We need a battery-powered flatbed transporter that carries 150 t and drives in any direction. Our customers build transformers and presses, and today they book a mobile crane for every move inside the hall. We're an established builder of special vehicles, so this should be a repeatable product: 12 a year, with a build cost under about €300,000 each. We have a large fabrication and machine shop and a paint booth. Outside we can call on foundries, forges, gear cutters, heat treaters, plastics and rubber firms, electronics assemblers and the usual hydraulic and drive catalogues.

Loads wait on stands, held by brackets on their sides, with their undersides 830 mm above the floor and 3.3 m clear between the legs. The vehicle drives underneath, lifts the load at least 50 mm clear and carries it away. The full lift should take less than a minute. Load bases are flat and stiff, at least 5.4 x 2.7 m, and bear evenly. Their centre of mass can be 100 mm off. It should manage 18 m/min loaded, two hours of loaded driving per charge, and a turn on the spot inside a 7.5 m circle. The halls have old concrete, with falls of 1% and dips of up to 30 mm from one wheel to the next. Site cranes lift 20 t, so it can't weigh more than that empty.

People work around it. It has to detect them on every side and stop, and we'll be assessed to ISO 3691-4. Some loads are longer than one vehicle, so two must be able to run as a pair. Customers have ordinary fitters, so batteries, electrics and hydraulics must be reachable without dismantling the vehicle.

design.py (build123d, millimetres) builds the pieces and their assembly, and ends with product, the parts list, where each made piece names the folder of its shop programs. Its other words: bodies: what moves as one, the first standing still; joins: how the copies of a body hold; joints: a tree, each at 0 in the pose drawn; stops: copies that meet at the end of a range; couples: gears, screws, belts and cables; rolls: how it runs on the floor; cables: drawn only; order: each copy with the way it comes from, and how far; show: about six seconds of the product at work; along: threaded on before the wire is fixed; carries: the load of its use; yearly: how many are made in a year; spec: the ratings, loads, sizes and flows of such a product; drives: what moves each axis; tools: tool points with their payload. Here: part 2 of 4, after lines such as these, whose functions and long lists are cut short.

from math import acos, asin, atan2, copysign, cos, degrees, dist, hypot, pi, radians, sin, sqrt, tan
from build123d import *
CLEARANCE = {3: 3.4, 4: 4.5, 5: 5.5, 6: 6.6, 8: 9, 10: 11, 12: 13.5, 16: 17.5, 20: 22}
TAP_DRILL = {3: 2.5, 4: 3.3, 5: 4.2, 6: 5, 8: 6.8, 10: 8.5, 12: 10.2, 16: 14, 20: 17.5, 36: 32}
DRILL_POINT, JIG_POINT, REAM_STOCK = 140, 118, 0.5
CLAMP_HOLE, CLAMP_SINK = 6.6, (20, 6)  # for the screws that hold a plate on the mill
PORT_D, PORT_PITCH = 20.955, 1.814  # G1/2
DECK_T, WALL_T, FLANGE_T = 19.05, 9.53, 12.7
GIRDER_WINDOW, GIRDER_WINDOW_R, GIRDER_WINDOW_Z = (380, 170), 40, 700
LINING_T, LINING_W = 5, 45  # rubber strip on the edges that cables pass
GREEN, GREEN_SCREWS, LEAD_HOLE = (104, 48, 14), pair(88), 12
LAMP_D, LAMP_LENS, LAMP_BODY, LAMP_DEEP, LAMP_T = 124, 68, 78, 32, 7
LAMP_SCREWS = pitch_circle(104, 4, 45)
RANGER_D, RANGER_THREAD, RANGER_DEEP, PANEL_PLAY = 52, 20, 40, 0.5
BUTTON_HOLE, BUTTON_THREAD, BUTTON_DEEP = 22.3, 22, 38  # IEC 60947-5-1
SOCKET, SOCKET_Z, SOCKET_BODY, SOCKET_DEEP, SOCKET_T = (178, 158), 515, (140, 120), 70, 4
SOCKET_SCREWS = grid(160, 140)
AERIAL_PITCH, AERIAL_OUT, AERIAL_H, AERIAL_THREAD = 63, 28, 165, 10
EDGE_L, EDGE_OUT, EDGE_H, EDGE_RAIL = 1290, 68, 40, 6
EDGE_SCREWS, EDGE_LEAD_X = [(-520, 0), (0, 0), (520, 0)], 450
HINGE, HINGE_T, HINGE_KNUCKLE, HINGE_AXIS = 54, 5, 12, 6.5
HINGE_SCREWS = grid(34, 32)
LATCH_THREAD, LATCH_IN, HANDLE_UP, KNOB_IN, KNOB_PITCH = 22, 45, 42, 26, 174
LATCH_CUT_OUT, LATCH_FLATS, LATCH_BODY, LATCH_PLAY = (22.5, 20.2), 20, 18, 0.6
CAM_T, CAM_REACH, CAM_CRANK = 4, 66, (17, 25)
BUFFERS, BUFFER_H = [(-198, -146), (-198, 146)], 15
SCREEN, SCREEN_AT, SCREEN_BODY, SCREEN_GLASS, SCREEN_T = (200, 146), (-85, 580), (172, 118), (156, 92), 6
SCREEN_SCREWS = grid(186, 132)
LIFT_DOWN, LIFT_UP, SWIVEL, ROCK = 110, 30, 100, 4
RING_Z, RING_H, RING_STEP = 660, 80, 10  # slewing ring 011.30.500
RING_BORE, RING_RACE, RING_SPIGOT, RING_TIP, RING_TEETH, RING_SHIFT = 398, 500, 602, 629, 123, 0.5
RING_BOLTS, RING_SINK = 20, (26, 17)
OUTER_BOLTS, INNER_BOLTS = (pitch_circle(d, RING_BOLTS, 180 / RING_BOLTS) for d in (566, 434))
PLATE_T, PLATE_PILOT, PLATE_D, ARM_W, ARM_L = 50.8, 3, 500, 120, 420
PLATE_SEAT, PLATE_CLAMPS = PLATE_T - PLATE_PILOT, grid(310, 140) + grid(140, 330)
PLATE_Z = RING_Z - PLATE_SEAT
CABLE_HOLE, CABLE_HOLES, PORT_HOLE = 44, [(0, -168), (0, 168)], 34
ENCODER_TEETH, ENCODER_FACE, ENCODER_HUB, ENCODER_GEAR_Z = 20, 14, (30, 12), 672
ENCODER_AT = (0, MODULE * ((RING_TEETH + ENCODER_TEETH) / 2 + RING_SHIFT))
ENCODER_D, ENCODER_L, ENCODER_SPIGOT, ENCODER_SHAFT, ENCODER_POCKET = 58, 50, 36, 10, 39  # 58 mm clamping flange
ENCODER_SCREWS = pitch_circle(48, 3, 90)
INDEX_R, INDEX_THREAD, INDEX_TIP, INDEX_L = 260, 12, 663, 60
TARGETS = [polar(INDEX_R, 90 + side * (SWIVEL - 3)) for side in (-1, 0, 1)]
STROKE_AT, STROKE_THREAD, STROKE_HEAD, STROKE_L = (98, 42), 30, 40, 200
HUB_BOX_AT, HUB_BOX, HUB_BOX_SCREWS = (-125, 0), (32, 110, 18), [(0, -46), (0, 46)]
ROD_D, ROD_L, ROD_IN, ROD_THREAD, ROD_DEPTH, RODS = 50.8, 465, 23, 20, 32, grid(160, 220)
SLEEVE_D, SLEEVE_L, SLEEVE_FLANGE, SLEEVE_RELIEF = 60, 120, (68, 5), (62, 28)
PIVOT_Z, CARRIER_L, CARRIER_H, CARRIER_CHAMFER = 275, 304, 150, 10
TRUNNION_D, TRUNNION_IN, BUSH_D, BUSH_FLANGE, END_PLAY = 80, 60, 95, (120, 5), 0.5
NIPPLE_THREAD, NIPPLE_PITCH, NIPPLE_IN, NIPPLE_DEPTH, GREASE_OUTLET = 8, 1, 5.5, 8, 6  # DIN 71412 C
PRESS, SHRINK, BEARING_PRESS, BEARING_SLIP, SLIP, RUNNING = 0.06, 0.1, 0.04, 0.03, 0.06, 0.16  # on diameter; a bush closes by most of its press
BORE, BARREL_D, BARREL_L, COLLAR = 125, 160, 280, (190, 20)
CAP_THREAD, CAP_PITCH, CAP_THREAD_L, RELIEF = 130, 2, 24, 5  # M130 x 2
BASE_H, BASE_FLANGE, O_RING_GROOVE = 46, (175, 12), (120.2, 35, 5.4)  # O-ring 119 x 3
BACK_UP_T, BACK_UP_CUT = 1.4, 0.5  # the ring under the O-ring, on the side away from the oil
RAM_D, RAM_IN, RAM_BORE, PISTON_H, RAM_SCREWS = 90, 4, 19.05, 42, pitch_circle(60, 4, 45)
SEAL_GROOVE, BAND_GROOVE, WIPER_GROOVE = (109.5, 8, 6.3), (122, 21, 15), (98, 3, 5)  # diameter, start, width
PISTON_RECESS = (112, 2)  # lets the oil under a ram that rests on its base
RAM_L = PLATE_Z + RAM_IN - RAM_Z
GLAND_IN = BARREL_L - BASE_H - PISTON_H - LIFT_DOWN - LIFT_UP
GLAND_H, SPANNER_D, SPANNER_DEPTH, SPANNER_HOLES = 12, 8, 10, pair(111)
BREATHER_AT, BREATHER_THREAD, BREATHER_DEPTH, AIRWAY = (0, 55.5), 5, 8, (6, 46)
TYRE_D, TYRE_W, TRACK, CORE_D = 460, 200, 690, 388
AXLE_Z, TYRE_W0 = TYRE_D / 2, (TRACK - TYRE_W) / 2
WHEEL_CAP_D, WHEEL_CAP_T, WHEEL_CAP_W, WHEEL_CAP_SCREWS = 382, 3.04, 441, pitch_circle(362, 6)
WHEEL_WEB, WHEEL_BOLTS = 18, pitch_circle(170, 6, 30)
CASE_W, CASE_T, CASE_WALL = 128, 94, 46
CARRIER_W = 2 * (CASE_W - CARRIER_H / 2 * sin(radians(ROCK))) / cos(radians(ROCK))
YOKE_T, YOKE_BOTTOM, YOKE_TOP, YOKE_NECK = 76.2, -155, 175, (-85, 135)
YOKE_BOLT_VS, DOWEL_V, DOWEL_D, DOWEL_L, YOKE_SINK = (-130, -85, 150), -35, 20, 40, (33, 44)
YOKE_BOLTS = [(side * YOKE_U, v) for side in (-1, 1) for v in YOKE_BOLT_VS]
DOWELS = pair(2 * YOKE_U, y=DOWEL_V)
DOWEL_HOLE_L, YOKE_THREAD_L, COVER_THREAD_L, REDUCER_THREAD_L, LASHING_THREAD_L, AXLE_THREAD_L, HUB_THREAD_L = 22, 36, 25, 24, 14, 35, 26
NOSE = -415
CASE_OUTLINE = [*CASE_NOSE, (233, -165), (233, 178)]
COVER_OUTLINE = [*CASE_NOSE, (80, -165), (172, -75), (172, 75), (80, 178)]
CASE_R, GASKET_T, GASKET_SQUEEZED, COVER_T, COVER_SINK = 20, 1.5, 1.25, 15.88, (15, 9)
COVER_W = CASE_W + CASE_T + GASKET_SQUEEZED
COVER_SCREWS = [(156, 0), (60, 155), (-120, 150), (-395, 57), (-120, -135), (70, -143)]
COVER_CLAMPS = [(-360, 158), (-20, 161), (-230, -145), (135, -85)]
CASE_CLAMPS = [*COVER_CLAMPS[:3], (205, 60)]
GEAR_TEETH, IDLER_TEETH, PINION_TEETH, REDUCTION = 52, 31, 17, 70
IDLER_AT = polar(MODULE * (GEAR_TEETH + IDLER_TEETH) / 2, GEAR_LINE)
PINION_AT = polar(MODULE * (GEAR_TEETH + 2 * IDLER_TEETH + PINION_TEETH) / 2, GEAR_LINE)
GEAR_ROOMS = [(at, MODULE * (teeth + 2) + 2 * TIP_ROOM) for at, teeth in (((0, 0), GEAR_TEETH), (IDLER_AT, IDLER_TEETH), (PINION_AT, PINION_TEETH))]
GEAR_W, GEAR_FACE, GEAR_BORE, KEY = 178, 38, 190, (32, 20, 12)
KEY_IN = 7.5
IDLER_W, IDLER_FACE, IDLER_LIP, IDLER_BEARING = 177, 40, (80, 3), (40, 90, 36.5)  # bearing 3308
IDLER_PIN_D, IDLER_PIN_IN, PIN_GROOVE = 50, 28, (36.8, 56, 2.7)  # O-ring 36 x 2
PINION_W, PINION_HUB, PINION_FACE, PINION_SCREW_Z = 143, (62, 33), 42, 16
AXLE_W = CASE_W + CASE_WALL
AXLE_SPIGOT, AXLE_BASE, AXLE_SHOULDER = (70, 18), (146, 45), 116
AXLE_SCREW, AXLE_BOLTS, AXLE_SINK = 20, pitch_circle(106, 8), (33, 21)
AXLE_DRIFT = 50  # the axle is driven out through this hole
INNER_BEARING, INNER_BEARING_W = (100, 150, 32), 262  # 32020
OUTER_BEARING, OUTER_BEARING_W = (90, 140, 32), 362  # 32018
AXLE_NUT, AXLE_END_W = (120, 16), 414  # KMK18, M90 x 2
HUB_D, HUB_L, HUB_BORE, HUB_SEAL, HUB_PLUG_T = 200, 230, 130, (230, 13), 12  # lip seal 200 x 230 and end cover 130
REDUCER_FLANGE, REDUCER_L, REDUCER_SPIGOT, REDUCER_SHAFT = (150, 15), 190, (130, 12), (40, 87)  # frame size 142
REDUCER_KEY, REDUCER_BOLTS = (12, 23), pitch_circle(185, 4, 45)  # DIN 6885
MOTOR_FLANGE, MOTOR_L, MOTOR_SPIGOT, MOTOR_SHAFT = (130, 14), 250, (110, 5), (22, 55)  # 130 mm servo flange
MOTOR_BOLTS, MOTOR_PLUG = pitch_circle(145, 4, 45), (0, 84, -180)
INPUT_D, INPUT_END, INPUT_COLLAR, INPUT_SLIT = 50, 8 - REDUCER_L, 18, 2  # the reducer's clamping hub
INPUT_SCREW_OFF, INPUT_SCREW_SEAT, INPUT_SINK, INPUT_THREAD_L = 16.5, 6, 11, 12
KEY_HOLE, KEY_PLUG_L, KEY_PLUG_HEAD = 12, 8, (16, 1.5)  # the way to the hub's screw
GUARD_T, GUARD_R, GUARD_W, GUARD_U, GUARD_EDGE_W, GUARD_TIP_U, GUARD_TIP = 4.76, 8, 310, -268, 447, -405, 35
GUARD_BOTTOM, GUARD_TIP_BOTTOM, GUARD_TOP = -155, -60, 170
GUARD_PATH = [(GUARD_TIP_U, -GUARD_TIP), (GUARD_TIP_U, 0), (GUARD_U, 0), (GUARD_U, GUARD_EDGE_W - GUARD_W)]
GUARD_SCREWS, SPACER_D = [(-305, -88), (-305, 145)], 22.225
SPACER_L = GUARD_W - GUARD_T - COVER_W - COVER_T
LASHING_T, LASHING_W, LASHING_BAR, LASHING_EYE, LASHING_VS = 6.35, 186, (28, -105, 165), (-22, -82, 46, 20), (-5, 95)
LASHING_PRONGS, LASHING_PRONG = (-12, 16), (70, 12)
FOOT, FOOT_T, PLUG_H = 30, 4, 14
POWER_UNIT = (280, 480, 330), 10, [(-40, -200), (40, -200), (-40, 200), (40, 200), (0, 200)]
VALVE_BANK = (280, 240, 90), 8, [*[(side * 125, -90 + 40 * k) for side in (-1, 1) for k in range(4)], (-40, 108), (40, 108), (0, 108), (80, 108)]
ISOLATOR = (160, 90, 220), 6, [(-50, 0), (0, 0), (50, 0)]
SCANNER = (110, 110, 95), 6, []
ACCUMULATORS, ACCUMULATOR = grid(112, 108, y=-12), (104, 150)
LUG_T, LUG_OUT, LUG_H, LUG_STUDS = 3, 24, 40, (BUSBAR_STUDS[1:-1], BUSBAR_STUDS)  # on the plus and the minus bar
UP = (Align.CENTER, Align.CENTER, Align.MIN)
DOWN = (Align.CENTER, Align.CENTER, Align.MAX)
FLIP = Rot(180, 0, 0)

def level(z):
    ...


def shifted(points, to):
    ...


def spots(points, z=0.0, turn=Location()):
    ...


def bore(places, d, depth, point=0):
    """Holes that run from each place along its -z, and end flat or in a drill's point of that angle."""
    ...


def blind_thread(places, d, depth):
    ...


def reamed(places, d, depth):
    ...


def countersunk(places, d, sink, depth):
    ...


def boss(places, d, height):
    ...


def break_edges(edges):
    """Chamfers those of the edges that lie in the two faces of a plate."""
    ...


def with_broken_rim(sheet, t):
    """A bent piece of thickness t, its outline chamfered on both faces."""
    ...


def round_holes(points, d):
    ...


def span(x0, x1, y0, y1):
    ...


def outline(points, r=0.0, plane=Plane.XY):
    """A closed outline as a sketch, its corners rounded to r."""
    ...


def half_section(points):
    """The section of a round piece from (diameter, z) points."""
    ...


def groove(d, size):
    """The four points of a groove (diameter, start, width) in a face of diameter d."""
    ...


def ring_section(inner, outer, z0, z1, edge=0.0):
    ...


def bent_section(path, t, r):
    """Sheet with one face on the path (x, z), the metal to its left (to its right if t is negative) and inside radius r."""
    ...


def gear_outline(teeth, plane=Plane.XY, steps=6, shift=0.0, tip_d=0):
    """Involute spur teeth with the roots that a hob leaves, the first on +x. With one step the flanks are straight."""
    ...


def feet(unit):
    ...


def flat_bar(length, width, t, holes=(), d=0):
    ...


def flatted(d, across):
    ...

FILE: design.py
# ======== Wheel module: swivel, lift and rock

def make_top_plate():
    """Hangs under the inner race; its arm carries the encoder and meets the stop pegs."""
    with BuildPart() as plate:
        with BuildSketch() as plan:
            Circle(PLATE_D / 2)
            span(-ARM_W / 2, ARM_W / 2, 0, ARM_L)
            fillet(plan.vertices().filter_by(lambda v: v.Y > 0 and abs(abs(v.X) - ARM_W / 2) < 0.01), 25)
        extrude(amount=PLATE_SEAT)
        boss([Pos(0, 0, PLATE_SEAT)], RING_BORE - 0.1, PLATE_PILOT)
        bore(spots(INNER_BOLTS, PLATE_T), CLEARANCE[16], PLATE_T)
        bore(spots(RODS, PLATE_T), CLEARANCE[ROD_THREAD], PLATE_T)
        bore(spots(RAM_SCREWS, PLATE_T), CLEARANCE[12], PLATE_T)
        bore(spots([(0, 0)], PLATE_T), PORT_HOLE, PLATE_T)
        bore(spots(PLATE_CLAMPS, PLATE_T), CLAMP_HOLE, PLATE_T)
        bore(spots(CABLE_HOLES, PLATE_T), CABLE_HOLE, PLATE_T)
        bore(spots([STROKE_AT], PLATE_T), STROKE_THREAD, PLATE_T)
        bore(spots([(0, INDEX_R)], PLATE_T), INDEX_THREAD, PLATE_T)
        bore(spots([ENCODER_AT], PLATE_T), ENCODER_SPIGOT + 0.1, PLATE_T)
        bore(spots(shifted(ENCODER_SCREWS, ENCODER_AT), PLATE_T), CLEARANCE[4], PLATE_T)
        blind_thread(spots(shifted(HUB_BOX_SCREWS, HUB_BOX_AT), PLATE_T), 4, 10)
        bore(spots(RODS, 0, FLIP), ROD_D + 0.1, ROD_IN)
        bore([FLIP], RAM_D + 0.1, RAM_IN)
        bore(spots([ENCODER_AT], 0, FLIP), ENCODER_D + 2, ENCODER_POCKET)
    return plate.part


def make_guide_rod():
    with BuildPart() as rod:
        Cylinder(ROD_D / 2, ROD_L, align=DOWN)
        blind_thread([Pos()], ROD_THREAD, ROD_DEPTH)
    return rod.part


SLEEVE_SECTION = [(ROD_D + RUNNING, 2 - SLEEVE_L), (ROD_D + RUNNING + 2, -SLEEVE_L), (SLEEVE_D - 1, -SLEEVE_L), (SLEEVE_D + PRESS, 2 - SLEEVE_L), (SLEEVE_D + PRESS, 0),
                  (SLEEVE_FLANGE[0], 0), (SLEEVE_FLANGE[0], SLEEVE_FLANGE[1]), (ROD_D + RUNNING + 4, SLEEVE_FLANGE[1]), (ROD_D + RUNNING, SLEEVE_FLANGE[1] - 3)]


def round_piece(section):
    with BuildPart() as piece:
        revolve(half_section(section), Axis.Z)
    return piece.part


def make_guide_sleeve():
    return round_piece(SLEEVE_SECTION)


TRUNNION_FACES = [Pos(0, side * CARRIER_L / 2) * Rot(-side * 90, 0, 0) for side in (-1, 1)]


def make_carrier():
    """Holds the barrel, the guide sleeves and the trunnions. Its long edges stop the rocking."""
    with BuildPart() as carrier:
        with BuildSketch() as plan:
            Rectangle(CARRIER_W, CARRIER_L)
            chamfer(plan.vertices(), CARRIER_CHAMFER)
            round_holes([(0, 0)], BARREL_D)
            round_holes(RODS, SLEEVE_D)
        extrude(amount=CARRIER_H / 2, both=True)
        chamfer(carrier.edges().filter_by(GeomType.CIRCLE).group_by(Axis.Z)[-1], 1)
        bore(spots(RODS, -CARRIER_H / 2, FLIP), *SLEEVE_RELIEF)
        bore(TRUNNION_FACES, TRUNNION_D, TRUNNION_IN)
    return carrier.part


TRUNNION_OUT = END_PLAY + BUSH_FLANGE[1] + YOKE_T
TRUNNION_SECTION = [(0, -TRUNNION_IN), (TRUNNION_D - 2, -TRUNNION_IN), (TRUNNION_D + SHRINK, 3 - TRUNNION_IN), (TRUNNION_D + SHRINK, -2), (TRUNNION_D - RUNNING, -1),
                    (TRUNNION_D - RUNNING, TRUNNION_OUT - 3), (TRUNNION_D - 3, TRUNNION_OUT), (0, TRUNNION_OUT)]
TRUNNION_END, GREASE_WAY_L = Pos(0, 0, TRUNNION_OUT), TRUNNION_OUT / 2 + GREASE_OUTLET
GREASE_OUTLETS = [Pos(side * TRUNNION_D / 2, 0, TRUNNION_OUT / 2) * Rot(0, side * 90, 0) for side in (-1, 1)]


def make_trunnion():
    """Grease enters at its end and reaches the middle of the bush. It is fitted with the outlets level, beside the loaded zone."""
    with BuildPart() as trunnion:
        revolve(half_section(TRUNNION_SECTION), Axis.Z)
        bore([TRUNNION_END], NIPPLE_THREAD - NIPPLE_PITCH, GREASE_WAY_L, JIG_POINT)
        bore([TRUNNION_END], NIPPLE_THREAD, NIPPLE_DEPTH)
        bore(GREASE_OUTLETS, GREASE_OUTLET, TRUNNION_D / 2)
    return trunnion.part


BUSH_L = YOKE_T - 2
BUSH_SECTION = [(TRUNNION_D, 1 - BUSH_L), (TRUNNION_D + 2, -BUSH_L), (BUSH_D - 1, -BUSH_L), (BUSH_D + PRESS, 2 - BUSH_L), (BUSH_D + PRESS, 0),
                (BUSH_FLANGE[0], 0), (BUSH_FLANGE[0], BUSH_FLANGE[1]), (TRUNNION_D + 2, BUSH_FLANGE[1]), (TRUNNION_D, BUSH_FLANGE[1] - 1)]


def make_pivot_bush():
    return round_piece(BUSH_SECTION)


PIVOT_V = PIVOT_Z - AXLE_Z


def yoke_ends(vs):
    return [Pos(side * CASE_W, v, YOKE_T / 2) * Rot(0, side * 90, 0) for side in (-1, 1) for v in vs]


def yoke_outline(stock=0.0):
    x = CASE_W + stock
    right = [(40, YOKE_NECK[0]), (72, YOKE_BOTTOM), (x, YOKE_BOTTOM), (x, YOKE_TOP), (72, YOKE_TOP), (40, YOKE_NECK[1])]
    with BuildSketch() as shape:
        add(outline([*right, *[(-a, b) for a, b in right[::-1]]]))
        fillet(shape.vertices().filter_by(lambda v: abs(v.X) < CASE_W - 1), 20)
    return shape.sketch


def make_yoke():
    """Joins the two gear cases, and swings on a trunnion."""
    with BuildPart() as yoke:
        extrude(yoke_outline(), YOKE_T)
        break_edges(yoke.edges())
        bore([Pos(0, PIVOT_V, YOKE_T)], BUSH_D, YOKE_T)
        chamfer(yoke.edges().filter_by(GeomType.CIRCLE).filter_by(lambda e: e.radius > 40).sort_by(Axis.Z)[-1], 1)
        blind_thread(yoke_ends(YOKE_BOLT_VS), 20, YOKE_THREAD_L)
        reamed(yoke_ends([DOWEL_V]), DOWEL_D, DOWEL_HOLE_L)
    return yoke.part


BARREL_MOUTH = [(BORE, CAP_THREAD_L + RELIEF + 3), (BORE + 2, CAP_THREAD_L + RELIEF), (CAP_THREAD + 1, CAP_THREAD_L + RELIEF), (CAP_THREAD + 1, CAP_THREAD_L), (CAP_THREAD, CAP_THREAD_L), (CAP_THREAD, 0)]
BARREL_SECTION = [*BARREL_MOUTH, (BARREL_D - 2, 0), (BARREL_D - SLIP, 2), (BARREL_D - SLIP, CARRIER_H), (COLLAR[0], CARRIER_H),
                  (COLLAR[0], CARRIER_H + COLLAR[1] / 2), (BARREL_D, CARRIER_H + COLLAR[1] + 10), (BARREL_D, BARREL_L - 1), (BARREL_D - 2, BARREL_L), *[(d, BARREL_L - z) for d, z in BARREL_MOUTH[::-1]]]


def make_barrel():
    return round_piece(BARREL_SECTION)


CAP_RELIEF = (CAP_THREAD - 3, 0, RELIEF)
CAP_NECK = [(CAP_RELIEF[0], 0), (CAP_RELIEF[0], RELIEF), (CAP_THREAD, RELIEF), (CAP_THREAD, CAP_THREAD_L - 3), (BORE - 0.1, CAP_THREAD_L - 0.5)]
BASE_SECTION = [(0, -BASE_FLANGE[1]), (BASE_FLANGE[0] - 2, -BASE_FLANGE[1]), (BASE_FLANGE[0], 1 - BASE_FLANGE[1]), (BASE_FLANGE[0], 0), *CAP_NECK,
                *groove(BORE - 0.1, O_RING_GROOVE), (BORE - 0.1, BASE_H - 2), (BORE - 2, BASE_H), (0, BASE_H)]


def make_barrel_base():
    """Closes the barrel, and clamps the carrier against its collar."""
    with BuildPart() as base:
        revolve(half_section(BASE_SECTION), Axis.Z)
        bore(spots(SPANNER_HOLES, -BASE_FLANGE[1], FLIP), SPANNER_D, SPANNER_DEPTH, JIG_POINT)
    return base.part


GLAND_BORE = RAM_D + RUNNING
GLAND_SECTION = [(GLAND_BORE, 1 - GLAND_IN), (GLAND_BORE + 2, -GLAND_IN), (BORE - 2, -GLAND_IN), (BORE - 0.1, 2 - GLAND_IN), *[(d, -z) for d, z in CAP_NECK[::-1]], (BARREL_D, 0),
                 (BARREL_D, GLAND_H - 1), (BARREL_D - 2, GLAND_H), (GLAND_BORE, GLAND_H), *groove(GLAND_BORE, WIPER_GROOVE)[::-1]]


def make_gland():
    """Guides the ram. The rod side breathes through a filter in its airway."""
    with BuildPart() as gland:
        revolve(half_section(GLAND_SECTION), Axis.Z)
        bore(spots(SPANNER_HOLES, GLAND_H), SPANNER_D, SPANNER_DEPTH, JIG_POINT)
        bore(spots([BREATHER_AT], -GLAND_IN, FLIP), *AIRWAY, JIG_POINT)
        bore(spots([BREATHER_AT], GLAND_H), TAP_DRILL[BREATHER_THREAD], GLAND_H + GLAND_IN)
        bore(spots([BREATHER_AT], GLAND_H), BREATHER_THREAD, BREATHER_DEPTH)
    return gland.part


PISTON_D, PORT_L, RAM_THREAD_L = BORE - 0.3, 18, 26
RAM_SECTION = [(RAM_BORE, PISTON_RECESS[1]), PISTON_RECESS, (PISTON_RECESS[0] + 2, 0), (PISTON_D - 2, 0), (PISTON_D, 2), *groove(PISTON_D, SEAL_GROOVE), *groove(PISTON_D, BAND_GROOVE), (PISTON_D, PISTON_H), (RAM_D, PISTON_H),
               (RAM_D, RAM_L - 2), (RAM_D - 2, RAM_L), (PORT_D, RAM_L), (PORT_D, RAM_L - PORT_L), (RAM_BORE, RAM_L - PORT_L)]


def make_ram():
    """Piston and rod in one. The oil comes down its bore from a G1/2 port."""
    with BuildPart() as ram:
        revolve(half_section(RAM_SECTION), Axis.Z)
        blind_thread(spots(RAM_SCREWS, RAM_L), 12, RAM_THREAD_L)
    return ram.part


ENCODER_GEAR_SCREW = Pos(ENCODER_HUB[0] / 2, 0, ENCODER_FACE + ENCODER_HUB[1] / 2) * Rot(0, 90, 0)


def make_encoder_gear():
    with BuildPart() as gear:
        extrude(gear_outline(ENCODER_TEETH), ENCODER_FACE)
        boss([Pos(0, 0, ENCODER_FACE)], *ENCODER_HUB)
        bore([FLIP], ENCODER_SHAFT, ENCODER_FACE + ENCODER_HUB[1])
        bore([ENCODER_GEAR_SCREW], 5, ENCODER_HUB[0] / 2)
    return gear.part


# ======== Wheel drive

LASHING_SEATS = [Pos(NOSE, v, LASHING_W - CASE_W) * Rot(0, -90, 0) for v in LASHING_VS]


def gear_room(plane=Plane.XY):
    with BuildSketch(plane) as room:
        for at, d in GEAR_ROOMS:
            with Locations(at):
                Circle(d / 2)
    return room.sketch


def make_gear_case():
    """One side of the rocking frame: the stub axle and the gears stand in its pocket, the reducer on its back."""
    with BuildPart() as case:
        extrude(outline(CASE_OUTLINE, CASE_R), CASE_T)
        break_edges(case.edges())
        extrude(gear_room(level(CASE_WALL)), CASE_T, mode=Mode.SUBTRACT)
        bore([Pos(0, 0, CASE_WALL)], AXLE_SPIGOT[0], AXLE_SPIGOT[1] + 1)
        bore([Pos(0, 0, CASE_WALL)], AXLE_DRIFT, CASE_WALL)
        bore(spots([IDLER_AT], CASE_WALL), IDLER_PIN_D, IDLER_PIN_IN)
        bore(spots([PINION_AT], CASE_WALL), GEAR_ROOMS[2][1], CASE_WALL)
        bore(spots(YOKE_BOLTS, CASE_T), CLEARANCE[20], CASE_T)
        bore(spots(YOKE_BOLTS, CASE_T), *YOKE_SINK)
        blind_thread(spots(COVER_SCREWS + GUARD_SCREWS, CASE_T), 8, COVER_THREAD_L)
        bore(spots([PINION_AT], 0, FLIP), *REDUCER_SPIGOT)
        blind_thread(spots(shifted(REDUCER_BOLTS, PINION_AT), 0, FLIP), 10, REDUCER_THREAD_L)
        bore(spots(AXLE_BOLTS, 0, FLIP), CLEARANCE[AXLE_SCREW], CASE_WALL)
        bore(spots(AXLE_BOLTS, 0, FLIP), *AXLE_SINK)
        reamed(spots(DOWELS, 0, FLIP), DOWEL_D, DOWEL_HOLE_L)
        bore(spots(CASE_CLAMPS, CASE_T), CLAMP_HOLE, CASE_T)
        bore(spots(CASE_CLAMPS, CASE_T) + spots(CASE_CLAMPS, 0, FLIP), *CLAMP_SINK, JIG_POINT)
        blind_thread(LASHING_SEATS, 6, LASHING_THREAD_L)
    return case.part


def make_case_gasket():
    with BuildPart() as gasket:
        extrude(outline(COVER_OUTLINE, CASE_R), GASKET_T)
        extrude(gear_room(), GASKET_T, mode=Mode.SUBTRACT)
        bore(spots(COVER_SCREWS + GUARD_SCREWS, GASKET_T), CLEARANCE[8], GASKET_T)
    return gasket.part


COVER_LIP, PIN_HOLE = HUB_SEAL[0] - 12, IDLER_BEARING[0] + BEARING_SLIP


def make_case_cover():
    """Holds the hub's lip seal, and steadies the idler pin, which also locates it."""
    with BuildPart() as cover:
        extrude(outline(COVER_OUTLINE, CASE_R), COVER_T)
        break_edges(cover.edges())
        bore([Pos(0, 0, COVER_T)], COVER_LIP, COVER_T)
        bore([Pos(0, 0, COVER_T)], *HUB_SEAL)
        countersunk(spots([IDLER_AT], 0, FLIP), PIN_HOLE, PIN_HOLE + 2, COVER_T)
        bore(spots(COVER_SCREWS + GUARD_SCREWS, COVER_T), CLEARANCE[8], COVER_T)
        bore(spots(COVER_SCREWS, COVER_T), *COVER_SINK)
        bore(spots(COVER_CLAMPS, COVER_T), CLAMP_HOLE, COVER_T)
    return cover.part


INNER_SEAT, NUT_SEAT, AXLE_L = INNER_BEARING_W - AXLE_W, OUTER_BEARING_W + OUTER_BEARING[2] - AXLE_W, AXLE_END_W - AXLE_W
AXLE_RELIEF, CONE_SEAT, SLIDING_SEAT = (OUTER_BEARING[0] - 3, NUT_SEAT - RELIEF - 1, RELIEF), INNER_BEARING[0] + BEARING_PRESS, OUTER_BEARING[0] - BEARING_SLIP
AXLE_SECTION = [(0, -AXLE_SPIGOT[1]), (AXLE_SPIGOT[0] - 2, -AXLE_SPIGOT[1]), (AXLE_SPIGOT[0] - SLIP, 1 - AXLE_SPIGOT[1]), (AXLE_SPIGOT[0] - SLIP, 0), (AXLE_BASE[0], 0), AXLE_BASE,
                (AXLE_SHOULDER, INNER_SEAT - 8), (AXLE_SHOULDER, INNER_SEAT), (CONE_SEAT, INNER_SEAT), (CONE_SEAT, INNER_SEAT + INNER_BEARING[2] + 2),
                (SLIDING_SEAT, OUTER_BEARING_W - AXLE_W - 6), *groove(SLIDING_SEAT, AXLE_RELIEF), (SLIDING_SEAT, AXLE_L - 2), (OUTER_BEARING[0] - 4, AXLE_L), (0, AXLE_L)]


def make_stub_axle():
    with BuildPart() as axle:
        revolve(half_section(AXLE_SECTION), Axis.Z)
        blind_thread(spots(AXLE_BOLTS, 0, FLIP), AXLE_SCREW, AXLE_THREAD_L)
    return axle.part


INNER_CUP, OUTER_CUP = INNER_BEARING_W + INNER_BEARING[2] - GEAR_W, OUTER_BEARING_W - GEAR_W
INNER_CUP_SEAT, OUTER_CUP_SEAT = INNER_BEARING[1] - BEARING_PRESS, OUTER_BEARING[1] - BEARING_PRESS
IDLER_SEAT = IDLER_BEARING[1] - BEARING_PRESS / 2  # M6, which leaves the balls their play
HUB_SECTION = [(INNER_BEARING[1] + 2, 0), (GEAR_BORE - 1, 0), (GEAR_BORE + SHRINK, 2), (GEAR_BORE + SHRINK, GEAR_FACE), (HUB_D, GEAR_FACE), (HUB_D, HUB_L - 4), (HUB_D - 3, HUB_L),
               (OUTER_BEARING[1] + 2, HUB_L), (OUTER_CUP_SEAT, HUB_L - 1), (OUTER_CUP_SEAT, OUTER_CUP), (HUB_BORE, OUTER_CUP), (HUB_BORE, INNER_CUP), (INNER_CUP_SEAT, INNER_CUP), (INNER_CUP_SEAT, 1)]
KEY_SEAT = Pos(GEAR_BORE / 2 - KEY_IN, 0, GEAR_FACE / 2) * Rot(0, 90, 0)


def make_hub():
    with BuildPart() as hub:
        revolve(half_section(HUB_SECTION), Axis.Z)
        with BuildSketch(KEY_SEAT):
            SlotOverall(*KEY[:2])
        extrude(amount=KEY[2], mode=Mode.SUBTRACT)
        blind_thread(spots(WHEEL_BOLTS, HUB_L), 12, HUB_THREAD_L)
    return hub.part


GEAR_KEYWAY = (KEY[1], GEAR_BORE / 2 - KEY_IN + KEY[2] + 0.4)
PINION_KEYWAY = (REDUCER_KEY[0], REDUCER_KEY[1] + 0.3)


def keyway(size, length):
    Box(size[1], size[0], length, align=(Align.MIN, Align.CENTER, Align.MIN), mode=Mode.SUBTRACT)


def make_wheel_gear():
    with BuildPart() as gear:
        extrude(gear_outline(GEAR_TEETH), GEAR_FACE)
        bore([FLIP], GEAR_BORE, GEAR_FACE)
        chamfer(gear.edges().filter_by(GeomType.CIRCLE).filter_by(lambda e: abs(e.radius - GEAR_BORE / 2) < 0.01), 1)
        keyway(GEAR_KEYWAY, GEAR_FACE)
    return gear.part


def make_idler():
    with BuildPart() as gear:
        extrude(gear_outline(IDLER_TEETH), IDLER_FACE)
        bore([FLIP], IDLER_LIP[0], IDLER_FACE)
        bore([Pos(0, 0, IDLER_FACE)], IDLER_SEAT, IDLER_FACE - IDLER_LIP[1])
        chamfer(gear.edges().filter_by(GeomType.CIRCLE).filter_by(lambda e: abs(e.radius - IDLER_SEAT / 2) < 0.01).sort_by(Axis.Z)[-1], 1)
    return gear.part


PINION_L = PINION_HUB[1] + PINION_FACE
PINION_SCREW = Pos(PINION_HUB[0] / 2, 0, PINION_SCREW_Z) * Rot(0, 90, 0)


def make_pinion():
    with BuildPart() as gear:
        extrude(gear_outline(PINION_TEETH, level(PINION_HUB[1])), PINION_FACE)
        boss([Pos()], *PINION_HUB)
        bore([FLIP], REDUCER_SHAFT[0], PINION_L)
        chamfer(gear.edges().filter_by(GeomType.CIRCLE).filter_by(lambda e: abs(e.radius - REDUCER_SHAFT[0] / 2) < 0.01).sort_by(Axis.Z)[0], 1)
        keyway(PINION_KEYWAY, PINION_L)
        bore([PINION_SCREW], 8, PINION_HUB[0] / 2)
    return gear.part


PIN_SHOULDER, PIN_END, PIN_SEAT = IDLER_W + IDLER_LIP[1] - AXLE_W, COVER_W + COVER_T - 1 - AXLE_W, IDLER_BEARING[0] - BEARING_SLIP
IDLER_PIN_SECTION = [(0, -IDLER_PIN_IN), (IDLER_PIN_D - 2, -IDLER_PIN_IN), (IDLER_PIN_D + PRESS, 2 - IDLER_PIN_IN), (IDLER_PIN_D + PRESS, PIN_SHOULDER), (PIN_SEAT, PIN_SHOULDER),
                     *groove(PIN_SEAT, PIN_GROOVE), (PIN_SEAT, PIN_END - 2), (IDLER_BEARING[0] - 2, PIN_END), (0, PIN_END)]


def make_idler_pin():
    return round_piece(IDLER_PIN_SECTION)


IDLER_SPACER_W = IDLER_W + IDLER_LIP[1] + IDLER_BEARING[2]
IDLER_SPACER_SECTION = ring_section(IDLER_BEARING[0] + 0.2, IDLER_PIN_D, 0, COVER_W - END_PLAY - IDLER_SPACER_W)


def make_idler_spacer():
    """Keeps the idler's bearing between the pin's shoulder and the cover."""
    return round_piece(IDLER_SPACER_SECTION)


def make_wheel_cap():
    with BuildPart() as cap:
        with BuildSketch():
            Circle(WHEEL_CAP_D / 2)
            round_holes(WHEEL_CAP_SCREWS, CLEARANCE[6])
        extrude(amount=WHEEL_CAP_T)
    return cap.part


def bent_guard():
    """Stands in front of a tyre and runs forward along the nose of the gear case."""
    bend = GUARD_R + GUARD_T + 2
    with BuildPart() as guard:
        extrude(Pos(0, GUARD_BOTTOM) * bent_section(GUARD_PATH, -GUARD_T, GUARD_R), GUARD_TOP - GUARD_BOTTOM, dir=(0, 1, 0))
        slope = [(GUARD_U - bend, GUARD_BOTTOM), (GUARD_TIP_U + bend, GUARD_TIP_BOTTOM), (GUARD_TIP_U, GUARD_TIP_BOTTOM), (GUARD_TIP_U, GUARD_BOTTOM)]
        extrude(outline(slope), -GUARD_TIP, mode=Mode.SUBTRACT)
        fillet(guard.edges().filter_by(Axis.X).group_by(Axis.Z)[-1], 20)
        bore(spots(GUARD_SCREWS), CLEARANCE[8], GUARD_T)
    return guard.part


def make_wheel_guard():
    return with_broken_rim(bent_guard(), GUARD_T)


SPACER_SECTION = ring_section(CLEARANCE[8], SPACER_D, 0, SPACER_L)


def make_guard_spacer():
    return round_piece(SPACER_SECTION)


def make_lashing_bracket():
    """An eye and two prongs on the gear case's nose, to which an unplugged lead is tied. It takes no sling."""
    width, bottom, top = LASHING_BAR
    with BuildPart() as bracket:
        with BuildSketch():
            span(-width / 2, width / 2, bottom, top)
            for v in LASHING_PRONGS:
                with Locations((-LASHING_PRONG[0] / 2, v)):
                    SlotOverall(*LASHING_PRONG)
            with Locations(LASHING_EYE[:2]):
                Circle(LASHING_EYE[2] / 2)
            round_holes([LASHING_EYE[:2]], LASHING_EYE[3])
            round_holes([(0, v) for v in LASHING_VS], CLEARANCE[6])
        extrude(amount=LASHING_T)
    return bracket.part


# ======== Bought parts

CAP_HEAD = {3: (5.5, 2.5), 4: (7, 3), 5: (8.5, 4), 6: (10, 5), 8: (13, 6), 10: (16, 8), 12: (18, 10), 16: (24, 14), 20: (30, 17)}  # head, key
BUTTON_HEAD = {4: (7.6, 2.2, 2.5), 5: (9.5, 2.75, 3), 6: (10.5, 3.3, 4), 8: (14, 4.4, 5)}  # head, height, key
SUNK_HEAD = 2.24  # in diameters, ISO 10642


def hexagon(across, z0, z1, mode=Mode.ADD):
    with BuildSketch(level(z0)) as shape:
        RegularPolygon(across / 2, 6, major_radius=False)
    extrude(shape.sketch, z1 - z0, mode=mode)


def make_cap_screw(d, length):
    head, key = CAP_HEAD[d]
    with BuildPart() as screw:
        revolve(half_section([(0, -length), (d, -length), (d, 0), (head, 0), (head, d), (0, d)]), Axis.Z)
        hexagon(key, 0.45 * d, d, Mode.SUBTRACT)
    return screw.part


def make_button_screw(d, length):
    head, height, key = BUTTON_HEAD[d]
    with BuildPart() as screw:
        revolve(half_section([(0, -length), (d, -length), (d, 0), (head, 0), (0.92 * head, 0.4 * height), (1.25 * key, height), (0, height)]), Axis.Z)
        hexagon(key, 0.4 * height, height, Mode.SUBTRACT)
    return screw.part


def make_sunk_screw(d, length):
    with BuildPart() as screw:
        revolve(half_section([(0, -length), (d, -length), (d, -0.62 * d), (SUNK_HEAD * d, 0), (0, 0)]), Axis.Z)
        hexagon(BUTTON_HEAD[d][2], -0.4 * d, 0, Mode.SUBTRACT)
    return screw.part


def make_nut(d, across, height):
    with BuildPart() as nut:
        hexagon(across, 0, height)
        bore([FLIP], d, height)
    return nut.part


def make_lug_nut():
    with BuildPart() as nut:
        add(make_nut(8, 13, 6.8))
        revolve(half_section([(8, 6.8), (12.2, 6.8), (10.4, 9.2), (8, 9.2)]), Axis.Z)
    return nut.part


def make_set_screw(d, length):
    with BuildPart() as screw:
        Cylinder(d / 2, length, align=DOWN)
        hexagon(d / 2, -0.39 * length, 0, Mode.SUBTRACT)
    return screw.part


def make_dowel():
    return round_piece([(0, 0), (DOWEL_D - 4, 0), (DOWEL_D, 2), (DOWEL_D, DOWEL_L - 2), (DOWEL_D - 4, DOWEL_L), (0, DOWEL_L)])


def make_key():
    with BuildPart() as key:
        with BuildSketch():
            SlotOverall(*KEY[:2])
        extrude(amount=KEY[2])
    return key.part


def make_ring(inner, outer, width):
    """A seal or a wear band."""
    return round_piece(ring_section(inner, outer, 0, width))


def make_grommet(hole, wall, length):
    """A rubber sleeve with a collar, pushed into a hole."""
    return round_piece([(hole - 2 * wall, -length), (hole + 0.4, -length), (hole + 0.4, 0), (hole + 6, 0), (hole + 6, 3), (hole - 2 * wall, 3)])


def make_o_ring(inner, cord):
    with BuildPart() as ring:
        Torus((inner + cord) / 2, cord / 2)
    return ring.part


def make_hub_plug():
    return round_piece([(0, 0), (HUB_BORE, 0), (HUB_BORE, -HUB_PLUG_T), (HUB_BORE - 6, -HUB_PLUG_T), (HUB_BORE - 6, -3), (0, -3)])


def make_breather():
    with BuildPart() as breather:
        Cylinder(BREATHER_THREAD / 2, BREATHER_THREAD, align=DOWN)
        hexagon(8, 0, 5)
        bore([Pos(0, 0, 5)], 2.5, 5 + BREATHER_THREAD)
    return breather.part


def make_back_up_ring():
    """Cut through once, so that it opens over the base's land."""
    with BuildPart() as ring:
        add(make_ring(O_RING_GROOVE[0], BORE, BACK_UP_T))
        with Locations((BORE / 2, 0)):
            Box(BORE / 2, BACK_UP_CUT, BACK_UP_T, align=UP, mode=Mode.SUBTRACT)  # the scarf is drawn square
    return ring.part


def make_grease_nipple():
    """An elbow nipple; its head points along x."""
    with BuildPart() as nipple:
        Cylinder(NIPPLE_THREAD / 2, NIPPLE_IN, align=DOWN)
        Box(9, 9, 12.5, align=UP)
        with Locations(Pos(0, 0, 8.5) * Rot(0, 90, 0)):
            add(round_piece([(0, 0), (5, 0), (5, 9), (6.5, 10.5), (6.5, 12), (4, 14), (0, 14)]))
    return nipple.part


def make_window_lining():
    with BuildPart() as lining:
        with BuildSketch():
            RectangleRounded(*GIRDER_WINDOW, GIRDER_WINDOW_R)
            offset(amount=-LINING_T, mode=Mode.SUBTRACT)
        extrude(amount=LINING_W / 2, both=True)
    return lining.part


def make_bearing_ring(size, outer):
    """The inner ring with its rollers, or the outer ring, of a bearing (bore, outside, width)."""
    d, outside, width = size
    race = (d + outside) / 2
    track = [(race, 0), (race, 0.2 * width), (race + 6, 0.2 * width), (race + 6, 0.8 * width), (race, 0.8 * width), (race, width)]
    if outer:
        return round_piece([*[(a + 0.1, z + 0.05 * way) for (a, z), way in zip(track, (0, -1, -1, 1, 1, 0))], (outside - 2, width), (outside, width - 1), (outside, 1), (outside - 2, 0)])
    return round_piece([*track, (d + 2, width), (d, width - 1), (d, 1), (d + 2, 0)])


def make_axle_nut():
    d, (outside, height) = OUTER_BEARING[0], AXLE_NUT
    with BuildPart() as nut:
        revolve(half_section([(d, 0), (outside - 12, 0), (outside, 4), (outside, height), (d, height)]), Axis.Z)
        with PolarLocations(outside / 2, 4):
            Box(8, 10, height, align=UP, mode=Mode.SUBTRACT)
    return nut.part


RACE_TRACK = [(RING_RACE, 28), (RING_RACE + 24, 28), (RING_RACE + 24, 52), (RING_RACE, 52)]


def make_inner_race():
    top = RING_H - RING_STEP
    with BuildPart() as race:
        revolve(half_section([(RING_BORE, 0), (RING_RACE, 0), *RACE_TRACK, (RING_RACE, top), (RING_BORE, top)]), Axis.Z)
        bore(spots(INNER_BOLTS, 0, FLIP), 16, 34)
    return race.part


def make_outer_race():
    with BuildPart() as race:
        extrude(gear_outline(RING_TEETH, level(RING_STEP).rotated((0, 0, 90)), 1, RING_SHIFT, RING_TIP), RING_H - 2 * RING_STEP)
        boss([Pos(0, 0, RING_H - RING_STEP)], RING_SPIGOT, RING_STEP)
        track = [(d + 0.1, z + 0.05 * way) for (d, z), way in zip(RACE_TRACK, (-1, -1, 1, 1))]
        revolve(half_section([(0, 0), (RING_RACE + 0.1, 0), *track, (RING_RACE + 0.1, RING_H), (0, RING_H)]), Axis.Z, mode=Mode.SUBTRACT)
        bore(spots(OUTER_BOLTS, RING_H), CLEARANCE[16], RING_H)
        bore(spots(OUTER_BOLTS, RING_STEP, FLIP), *RING_SINK)
        bore(spots(TARGETS, RING_STEP, FLIP), 5, 12)
    return race.part


def make_wheel_core():
    """Ductile iron centre of a bought wheel; z = 0 is the tyre's inner side."""
    seat, cap = GEAR_W + HUB_L - TYRE_W0, WHEEL_CAP_W - TYRE_W0
    with BuildPart() as core:
        revolve(half_section([(HUB_D + 0.1, 8), (236, 8), (236, 70), (260, 82), (320, 82), (344, 70), (344, 2), (CORE_D, 2), (CORE_D, cap), (344, cap), (344, 130), (320, 118), (260, 118),
                              (236, 130), (236, seat + WHEEL_WEB), (HUB_BORE, seat + WHEEL_WEB), (HUB_BORE, seat), (HUB_D + 0.1, seat)]), Axis.Z)
        bore(spots(WHEEL_BOLTS, seat + WHEEL_WEB), CLEARANCE[12], WHEEL_WEB)
        bore(spots(WHEEL_CAP_SCREWS, cap), 6, 16)
    return core.part


def make_tyre():
    with BuildPart() as tyre:
        revolve(half_section(ring_section(CORE_D, TYRE_D, 0, TYRE_W)), Axis.Z)
        fillet(tyre.edges().filter_by(GeomType.CIRCLE).group_by(SortBy.RADIUS)[-1], 10)
    return tyre.part


INPUT_SCREW = Pos(0, INPUT_SCREW_OFF, INPUT_END + INPUT_COLLAR / 2) * Rot(0, -90, 0)

def make_reducer():
    side, t = REDUCER_FLANGE
    with BuildPart() as housing:
        with BuildSketch():
            RectangleRounded(side, side, 6)
            round_holes(REDUCER_BOLTS, CLEARANCE[10])
        extrude(amount=-t)
        boss([Pos()], REDUCER_SPIGOT[0] - SLIP, REDUCER_SPIGOT[1] - 2)
        boss([FLIP], MOTOR_FLANGE[0], REDUCER_L)
        with BuildSketch(level(-REDUCER_L)):
            Rectangle(MOTOR_FLANGE[0], MOTOR_FLANGE[0])
            Circle(83, mode=Mode.INTERSECT)
            round_holes(MOTOR_BOLTS, 8)
        extrude(amount=25)
        revolve(half_section([(0, 12), (55.1, 12), (55.1, -30), (110, -30), (110, -120), (50.1, -120), (50.1, 6 - REDUCER_L), (MOTOR_SPIGOT[0] + SLIP, 6 - REDUCER_L),
                              (MOTOR_SPIGOT[0] + SLIP, -REDUCER_L), (0, -REDUCER_L)]), Axis.Z, mode=Mode.SUBTRACT)
        bore([INPUT_SCREW * FLIP], KEY_HOLE, MOTOR_FLANGE[0] / 2)
    return housing.part


def make_reducer_output():
    (d, length), shoulder = REDUCER_SHAFT, PINION_W - CASE_W
    with BuildPart() as shaft:
        revolve(half_section([(0, -119.9), (108, -119.9), (108, -30.1), (55, -30.1), (55, shoulder), (d, shoulder), (d, length - 1), (d - 2, length), (0, length)]), Axis.Z)
        with Locations((0, 0, shoulder + 4)):
            Box(REDUCER_KEY[1], REDUCER_KEY[0], length - shoulder - 8, align=(Align.MIN, Align.CENTER, Align.MIN))
    return shaft.part


def make_reducer_input():
    """The motor's shaft slides in by hand, and a screw across the slit draws the collar shut on it."""
    d, bottom = MOTOR_SHAFT[0], MOTOR_SHAFT[1] + 2 - REDUCER_L
    with BuildPart() as hub:
        revolve(half_section([(0, -120.5), (INPUT_D, -120.5), (INPUT_D, INPUT_END), (d + 1, INPUT_END), (d, INPUT_END + 0.5), (d, bottom), (0, bottom)]), Axis.Z)
        with BuildSketch(level(INPUT_END)):
            Rectangle(INPUT_SLIT, INPUT_D, align=(Align.CENTER, Align.MIN))
        extrude(amount=INPUT_COLLAR, mode=Mode.SUBTRACT)
        with BuildSketch(level(INPUT_END + INPUT_COLLAR)):
            Rectangle(2 * INPUT_D, INPUT_D, align=(Align.CENTER, Align.MIN))
        extrude(amount=INPUT_SLIT, mode=Mode.SUBTRACT)
        bore([INPUT_SCREW], 6, INPUT_D / 2)
        bore([INPUT_SCREW * FLIP], CLEARANCE[6], INPUT_SCREW_SEAT)
        bore([INPUT_SCREW * Pos(0, 0, INPUT_SCREW_SEAT) * FLIP], INPUT_SINK, INPUT_D / 2)
    return hub.part


def make_reducer_plug():
    head, t = KEY_PLUG_HEAD
    return round_piece([(0, -KEY_PLUG_L), (KEY_HOLE - 2, -KEY_PLUG_L), (KEY_HOLE, 1 - KEY_PLUG_L), (KEY_HOLE, 0), (head, 0), (head, t), (0, t)])


def make_motor():
    """Stator, with the brake and the encoder under the rear cover."""
    side, t = MOTOR_FLANGE
    with BuildPart() as motor:
        with BuildSketch() as flange:
            Rectangle(side, side)
            chamfer(flange.vertices(), 10)
            round_holes(MOTOR_BOLTS, CLEARANCE[8])
        extrude(amount=-t)
        with BuildSketch(level(-t)) as stack:
            Rectangle(side, side)
            chamfer(stack.vertices(), 40)
        extrude(amount=t + 50 - MOTOR_L)
        boss([FLIP], side - 8, MOTOR_L)
        boss([Pos()], *MOTOR_SPIGOT)
        with Locations(Pos(*MOTOR_PLUG) * Pos(0, 15, -26)):
            Box(30, 40, 30, align=(Align.CENTER, Align.MAX, Align.CENTER))
        boss([Pos(*MOTOR_PLUG) * FLIP], 26, 20)
        revolve(half_section([(0, 6), (25.1, 6), (25.1, -30), (72, -30), (72, -160), (25.1, -160), (25.1, -225), (0, -225)]), Axis.Z, mode=Mode.SUBTRACT)
    return motor.part


def make_motor_rotor():
    d, length = MOTOR_SHAFT
    return round_piece([(0, -224), (25, -224), (25, -159.9), (70, -159.9), (70, -30.1), (25, -30.1), (25, 5), (d, 5), (d, length - 1), (d - 2, length), (0, length)])


def make_encoder():
    with BuildPart() as encoder:
        revolve(half_section([(0, -ENCODER_L), (ENCODER_D, -ENCODER_L), (ENCODER_D, 0), (ENCODER_SPIGOT, 0), (ENCODER_SPIGOT, 8), (ENCODER_SHAFT + 0.1, 8), (ENCODER_SHAFT + 0.1, -20), (0, -20)]), Axis.Z)
        boss([Pos(0, 0, -ENCODER_L) * FLIP], 12, 10)
        bore(spots(ENCODER_SCREWS), 4, 10)
    return encoder.part


ENCODER_Z, ENCODER_FLAT = PLATE_Z + ENCODER_POCKET, ENCODER_SHAFT / 2 - 0.5


def make_encoder_shaft():
    top = ENCODER_GEAR_Z + ENCODER_FACE + ENCODER_HUB[1] - ENCODER_Z
    with BuildPart() as shaft:
        boss([Pos(0, 0, -19.9)], ENCODER_SHAFT, top + 19.9)
        with Locations((ENCODER_FLAT, 0, top)):
            Box(2, ENCODER_SHAFT, 20, align=(Align.MIN, Align.CENTER, Align.MAX), mode=Mode.SUBTRACT)
    return shaft.part


def make_index_switch():
    with BuildPart() as switch:
        Cylinder(INDEX_THREAD / 2, INDEX_L, align=DOWN)
        hexagon(17, PLATE_Z - INDEX_TIP - 4, PLATE_Z - INDEX_TIP)
    return switch.part


def make_stroke_sensor():
    with BuildPart() as sensor:
        Cylinder(STROKE_THREAD / 2, STROKE_L - STROKE_HEAD, align=DOWN)
        hexagon(36, 0, 10)
        boss([Pos()], STROKE_THREAD - 4, STROKE_HEAD)
        bore([Pos(0, 0, STROKE_HEAD - STROKE_L) * FLIP], 8.1, STROKE_L - 5)
    return sensor.part


def make_stroke_rod():
    """Its magnetic foot stands on the carrier."""
    length = PLATE_Z + PLATE_T + STROKE_HEAD - 10 - LIFT_DOWN - PIVOT_Z - CARRIER_H / 2
    return round_piece([(0, 0), (16, 0), (16, 8), (8, 8), (8, length), (0, length)])


def make_burst_valve():
    """Screws into the ram's port; the hose sits on its swivel."""
    with BuildPart() as valve:
        Cylinder(PORT_D / 2, 14, align=DOWN)
        boss([Pos()], 30, PLATE_T)
        hexagon(27, PLATE_T, PLATE_T + 14)
        boss([Pos()], 20, PLATE_T + 30)
        bore([Pos(0, 0, PLATE_T + 30)], 8, PLATE_T + 44)
    return valve.part


HUB_BOX_PORTS = [(0, -27 + 18 * k) for k in range(4)]


def make_sensor_box():
    with BuildPart() as box:
        with BuildSketch():
            RectangleRounded(*HUB_BOX[:2], 6)
            round_holes(HUB_BOX_SCREWS, CLEARANCE[4])
        extrude(amount=HUB_BOX[2])
        boss(spots(HUB_BOX_PORTS, HUB_BOX[2]), 12, 8)
    return box.part


def foot_plate(unit):
    (length, width, _), screw, _ = unit
    with BuildSketch() as plate:
        RectangleRounded(length + 2 * FOOT, width, 5)
        round_holes(feet(unit), CLEARANCE[screw])
    return plate.sketch


def sockets(unit, d):
    boss(spots(unit[2], unit[0][2]), d, PLUG_H)


def make_unit(unit, plug=14, fins=0):
    """A boxed unit on a foot plate, with its sockets on top."""
    length, width, height = unit[0]
    with BuildPart() as box:
        extrude(foot_plate(unit), FOOT_T)
        with BuildSketch():
            RectangleRounded(length, width, 6)
        extrude(amount=height)
        if fins:
            with Locations((0, width / 2, FOOT_T)), GridLocations(length / (fins + 1), 0, fins, 1):
                Box(length / (fins + 1) - 4, 30, height, align=UP, mode=Mode.SUBTRACT)
        sockets(unit, plug)
    return box.part


def make_power_unit():
    """Tank, pump block and motor in line."""
    length, width, height = POWER_UNIT[0]
    with BuildPart() as unit:
        extrude(foot_plate(POWER_UNIT), FOOT_T)
        with Locations((0, -width / 2)):
            Box(length, 0.55 * width, height, align=(Align.CENTER, Align.MIN, Align.MIN))
        boss([Pos(0, 0, 115) * Rot(-90, 0, 0)], 200, width / 2)
        with Locations((0, POWER_UNIT[2][-1][1], height)):
            Box(130, 60, height - 200, align=DOWN)
        boss([Pos(80, -60, height)], 50, 20)
        sockets(POWER_UNIT, 22)
    return unit.part


def make_valve_bank():
    with BuildPart() as bank:
        extrude(foot_plate(VALVE_BANK), FOOT_T)
        Box(*VALVE_BANK[0], align=UP)
        sockets(VALVE_BANK, 20)
        bore(spots(ACCUMULATORS, VALVE_BANK[0][2]), PORT_D, 20)
    return bank.part


def make_accumulator():
    d, height = ACCUMULATOR
    with BuildPart() as vessel:
        boss([Pos(0, 0, 22)], d, height - 34)
        fillet(vessel.edges().filter_by(GeomType.CIRCLE), 0.4 * d)
        hexagon(36, 0, 26)
        boss([Pos(0, 0, -14)], PORT_D, height + 14)
    return vessel.part


def make_isolator():
    length, width, height = ISOLATOR[0]
    with BuildPart() as switch:
        add(make_unit(ISOLATOR, 22))
        with Locations(Pos(0, -width / 2, height - 50) * Rot(90, 0, 0)):
            Cylinder(35, 12, align=UP)
            Box(18, 80, 40, align=UP)
    return switch.part


def make_scanner():
    length, width, height = SCANNER[0]
    with BuildPart() as scanner:
        extrude(foot_plate(SCANNER), FOOT_T)
        Box(length, width, height / 2, align=UP)
        Cone(0.52 * length, 0.4 * length, height, align=UP)
        boss([Pos(length / 2, 30, 25) * Rot(0, 90, 0)], 12, 10)
    return scanner.part


def make_pillar(d, across, height, stud):
    """A hexagonal standoff or insulator, with a stud below and a tapped hole above."""
    with BuildPart() as pillar:
        hexagon(across, 0, height)
        Cylinder(d / 2, stud, align=DOWN)
        bore([Pos(0, 0, height)], d, 2.5 * d)
    return pillar.part


def make_lug():
    with BuildPart() as lug:
        with BuildSketch():
            with Locations((0, LUG_OUT / 2)):
                SlotCenterToCenter(LUG_OUT, 22, rotation=90)
            round_holes([(0, 0)], CLEARANCE[8])
        extrude(amount=LUG_T)
        boss([Pos(0, LUG_OUT)], 18, LUG_H)
    return lug.part


def make_green_lamp():
    length, width, height = GREEN
    with BuildPart() as lamp:
        with BuildSketch():
            RectangleRounded(length, width, 8)
            round_holes(GREEN_SCREWS, CLEARANCE[5])
        extrude(amount=FOOT_T)
        with BuildSketch():
            RectangleRounded(length - 28, width - 4, 8)
        extrude(amount=height)
        fillet(lamp.edges().group_by(Axis.Z)[-1], 5)
    return lamp.part


def make_lamp_bezel():
    with BuildPart() as bezel:
        revolve(half_section([(0, -LAMP_DEEP), (LAMP_BODY, -LAMP_DEEP), (LAMP_BODY, 0), (LAMP_D, 0), (LAMP_D, LAMP_T - 2), (LAMP_D - 4, LAMP_T), (LAMP_LENS, LAMP_T), (LAMP_LENS, 0), (0, 0)]), Axis.Z)
        bore(spots(LAMP_SCREWS, LAMP_T), CLEARANCE[5], LAMP_T)
    return bezel.part


def make_lamp_lens():
    with BuildPart() as lens:
        Cylinder(LAMP_LENS / 2, LAMP_T + 2, align=UP)
        fillet(lens.edges().sort_by(Axis.Z)[-1], 2)
    return lens.part


def make_range_sensor():
    return round_piece([(0, -RANGER_DEEP), (RANGER_THREAD, -RANGER_DEEP), (RANGER_THREAD, 0), (RANGER_D, 0), (RANGER_D, 6), (RANGER_D - 6, 9), (30, 9), (28, 6), (0, 6)])


def make_button(head, height):
    """A 22 mm operator with its contacts and an M12 plug in the barrel."""
    with BuildPart() as button:
        revolve(half_section([(0, -BUTTON_DEEP), (BUTTON_THREAD, -BUTTON_DEEP), (BUTTON_THREAD, 0), (29, 0), (29, height / 2), (head, height / 2), (head, height), (0, height)]), Axis.Z)
        fillet(button.edges().group_by(Axis.Z)[-1], height / 5)
    return button.part


def make_key_switch():
    with BuildPart() as switch:
        add(make_button(24, 14))
        Box(24, 3, 42, align=UP)
    return switch.part


def make_screen():
    with BuildPart() as screen:
        with BuildSketch():
            RectangleRounded(*SCREEN, 5)
            round_holes(SCREEN_SCREWS, CLEARANCE[4])
        extrude(amount=SCREEN_T)
        with BuildSketch():
            RectangleRounded(*SCREEN_BODY, 5)
        extrude(amount=-BUTTON_DEEP)
        with Locations((0, 0, SCREEN_T)):
            Box(*SCREEN_GLASS, 2, align=DOWN, mode=Mode.SUBTRACT)
    return screen.part


def make_screen_glass():
    return flat_bar(*SCREEN_GLASS, 2)


def make_charging_socket():
    with BuildPart() as socket:
        with BuildSketch():
            RectangleRounded(*SOCKET, 14)
            round_holes(SOCKET_SCREWS, CLEARANCE[6])
        extrude(amount=SOCKET_T)
        with BuildSketch():
            RectangleRounded(*SOCKET_BODY, 12)
        extrude(amount=-SOCKET_DEEP)
        with BuildSketch(level(SOCKET_T)):
            RectangleRounded(SOCKET_BODY[0] - 8, SOCKET_BODY[1] - 8, 8)
            RectangleRounded(44, 88, 8, mode=Mode.SUBTRACT)
        extrude(amount=-50, mode=Mode.SUBTRACT)
        bore(spots([(0, -22), (0, 22)], SOCKET_T), 22, 40)
    return socket.part


def make_aerial():
    with BuildPart() as whip:
        revolve(half_section([(0, -12), (AERIAL_THREAD, -12), (AERIAL_THREAD, 0), (16, 0), (16, 10), (7, 26), (3, 26), (3, 70), (6, 72), (6, 92), (3, 94), (3, AERIAL_H), (0, AERIAL_H)]), Axis.Z)
    return whip.part


def make_safety_edge():
    """A rubber contact edge on its rail."""
    with BuildPart() as edge:
        with BuildSketch(Plane.YZ) as profile:
            span(-EDGE_H / 2, EDGE_H / 2, 0, EDGE_OUT)
            fillet(profile.vertices().group_by(Axis.Y)[-1], EDGE_H / 2 - 2)
        extrude(amount=EDGE_L / 2, both=True)
        bore(spots(EDGE_SCREWS, EDGE_OUT), CLEARANCE[6], EDGE_OUT)
        bore(spots(EDGE_SCREWS, EDGE_OUT), 12, EDGE_OUT - EDGE_RAIL)
    return edge.part


def make_hinge_leaf(side):
    """The fixed (1) or the moving (-1) half of a hinge, which folds right back."""
    along = Pos(0, 0, HINGE_AXIS) * Rot(90, 0, 0)
    with BuildPart() as leaf:
        with BuildSketch() as plan:
            span(*sorted((0, side * HINGE / 2)), -HINGE / 2, HINGE / 2)
            fillet(plan.vertices().group_by(Axis.X)[-(side > 0)], 4)
        extrude(amount=HINGE_T)
        countersunk(spots([p for p in HINGE_SCREWS if p[0] * side > 0], HINGE_T), CLEARANCE[6], SUNK_HEAD * 6, HINGE_T)
        with Locations(along):
            Cylinder(HINGE_KNUCKLE / 2, HINGE)
        with Locations(*[along * Pos(0, 0, y * HINGE / 3) for y in ((0,) if side > 0 else (-1, 1))]):
            Box(HINGE_KNUCKLE + 1, 2 * HINGE_KNUCKLE, HINGE / 3 + 0.2, mode=Mode.SUBTRACT)
        with Locations(along):
            Cylinder(2.5 if side > 0 else 2.55, HINGE, mode=Mode.ADD if side > 0 else Mode.SUBTRACT)
    return leaf.part


LATCH_DEEP = LATCH_BODY + 0.2


def make_latch_housing(size, drop):
    with BuildPart() as housing:
        with BuildSketch(Pos(0, -drop)):
            RectangleRounded(*size, 8)
        extrude(amount=5)
        extrude(flatted(LATCH_THREAD, LATCH_FLATS), -LATCH_BODY)
        bore([Pos(0, 0, 5)], 14.1, LATCH_BODY + 5)
    return housing.part


def make_latch_handle(size, drop):
    """Handle and spindle; the cam sits on its square."""
    with BuildPart() as handle:
        with BuildSketch(Pos(0, -drop, 5.1)):
            SlotOverall(*size, rotation=90)
        extrude(amount=9)
        boss([Pos(0, 0, -LATCH_DEEP)], 14, LATCH_DEEP + 6)
        with Locations((0, 0, -LATCH_DEEP)):
            Box(8, 8, CAM_T, align=DOWN)
        bore([Pos(0, 0, -LATCH_DEEP - CAM_T) * FLIP], 5, 14)
    return handle.part


def make_latch_cam(reach):
    """Cranked, so that its tongue lies just behind the wall."""
    rise = LATCH_DEEP - WALL_T - LATCH_PLAY
    back = [(11, 0), (-CAM_CRANK[0] - 2, 0), (-CAM_CRANK[1] - 2, rise), (-reach, rise)]
    front = [(-reach, rise + CAM_T), (-CAM_CRANK[1], rise + CAM_T), (-CAM_CRANK[0], CAM_T), (11, CAM_T)]
    with BuildPart() as cam:
        with BuildSketch():
            with Locations((11 - (reach + 11) / 2, 0)):
                SlotOverall(reach + 11, 22)
            Rectangle(8.1, 8.1, mode=Mode.SUBTRACT)
        extrude(amount=rise + CAM_T)
        extrude(outline([*back, *front], plane=Plane.XZ), 12, both=True, mode=Mode.INTERSECT)
    return cam.part


def make_buffer():
    return round_piece([(0, -8), (6, -8), (6, 0), (24, 0), (20, BUFFER_H), (0, BUFFER_H)])


# ======== Where each piece goes

HERE, HALF = Location(), Rot(0, 0, 180)
BOTH = [HALF, HERE]


def facing(origin, right, out):
    return Location(Plane(origin, x_dir=right, z_dir=out))


def each(*lists):
    """Every place of the later lists within every place of the earlier ones."""
    places = [HERE]
    for inner in lists:
        places = [a * b for a in places for b in (inner if isinstance(inner, list) else [inner])]
    return places


def out(z):
    return Pos(0, 0, z)
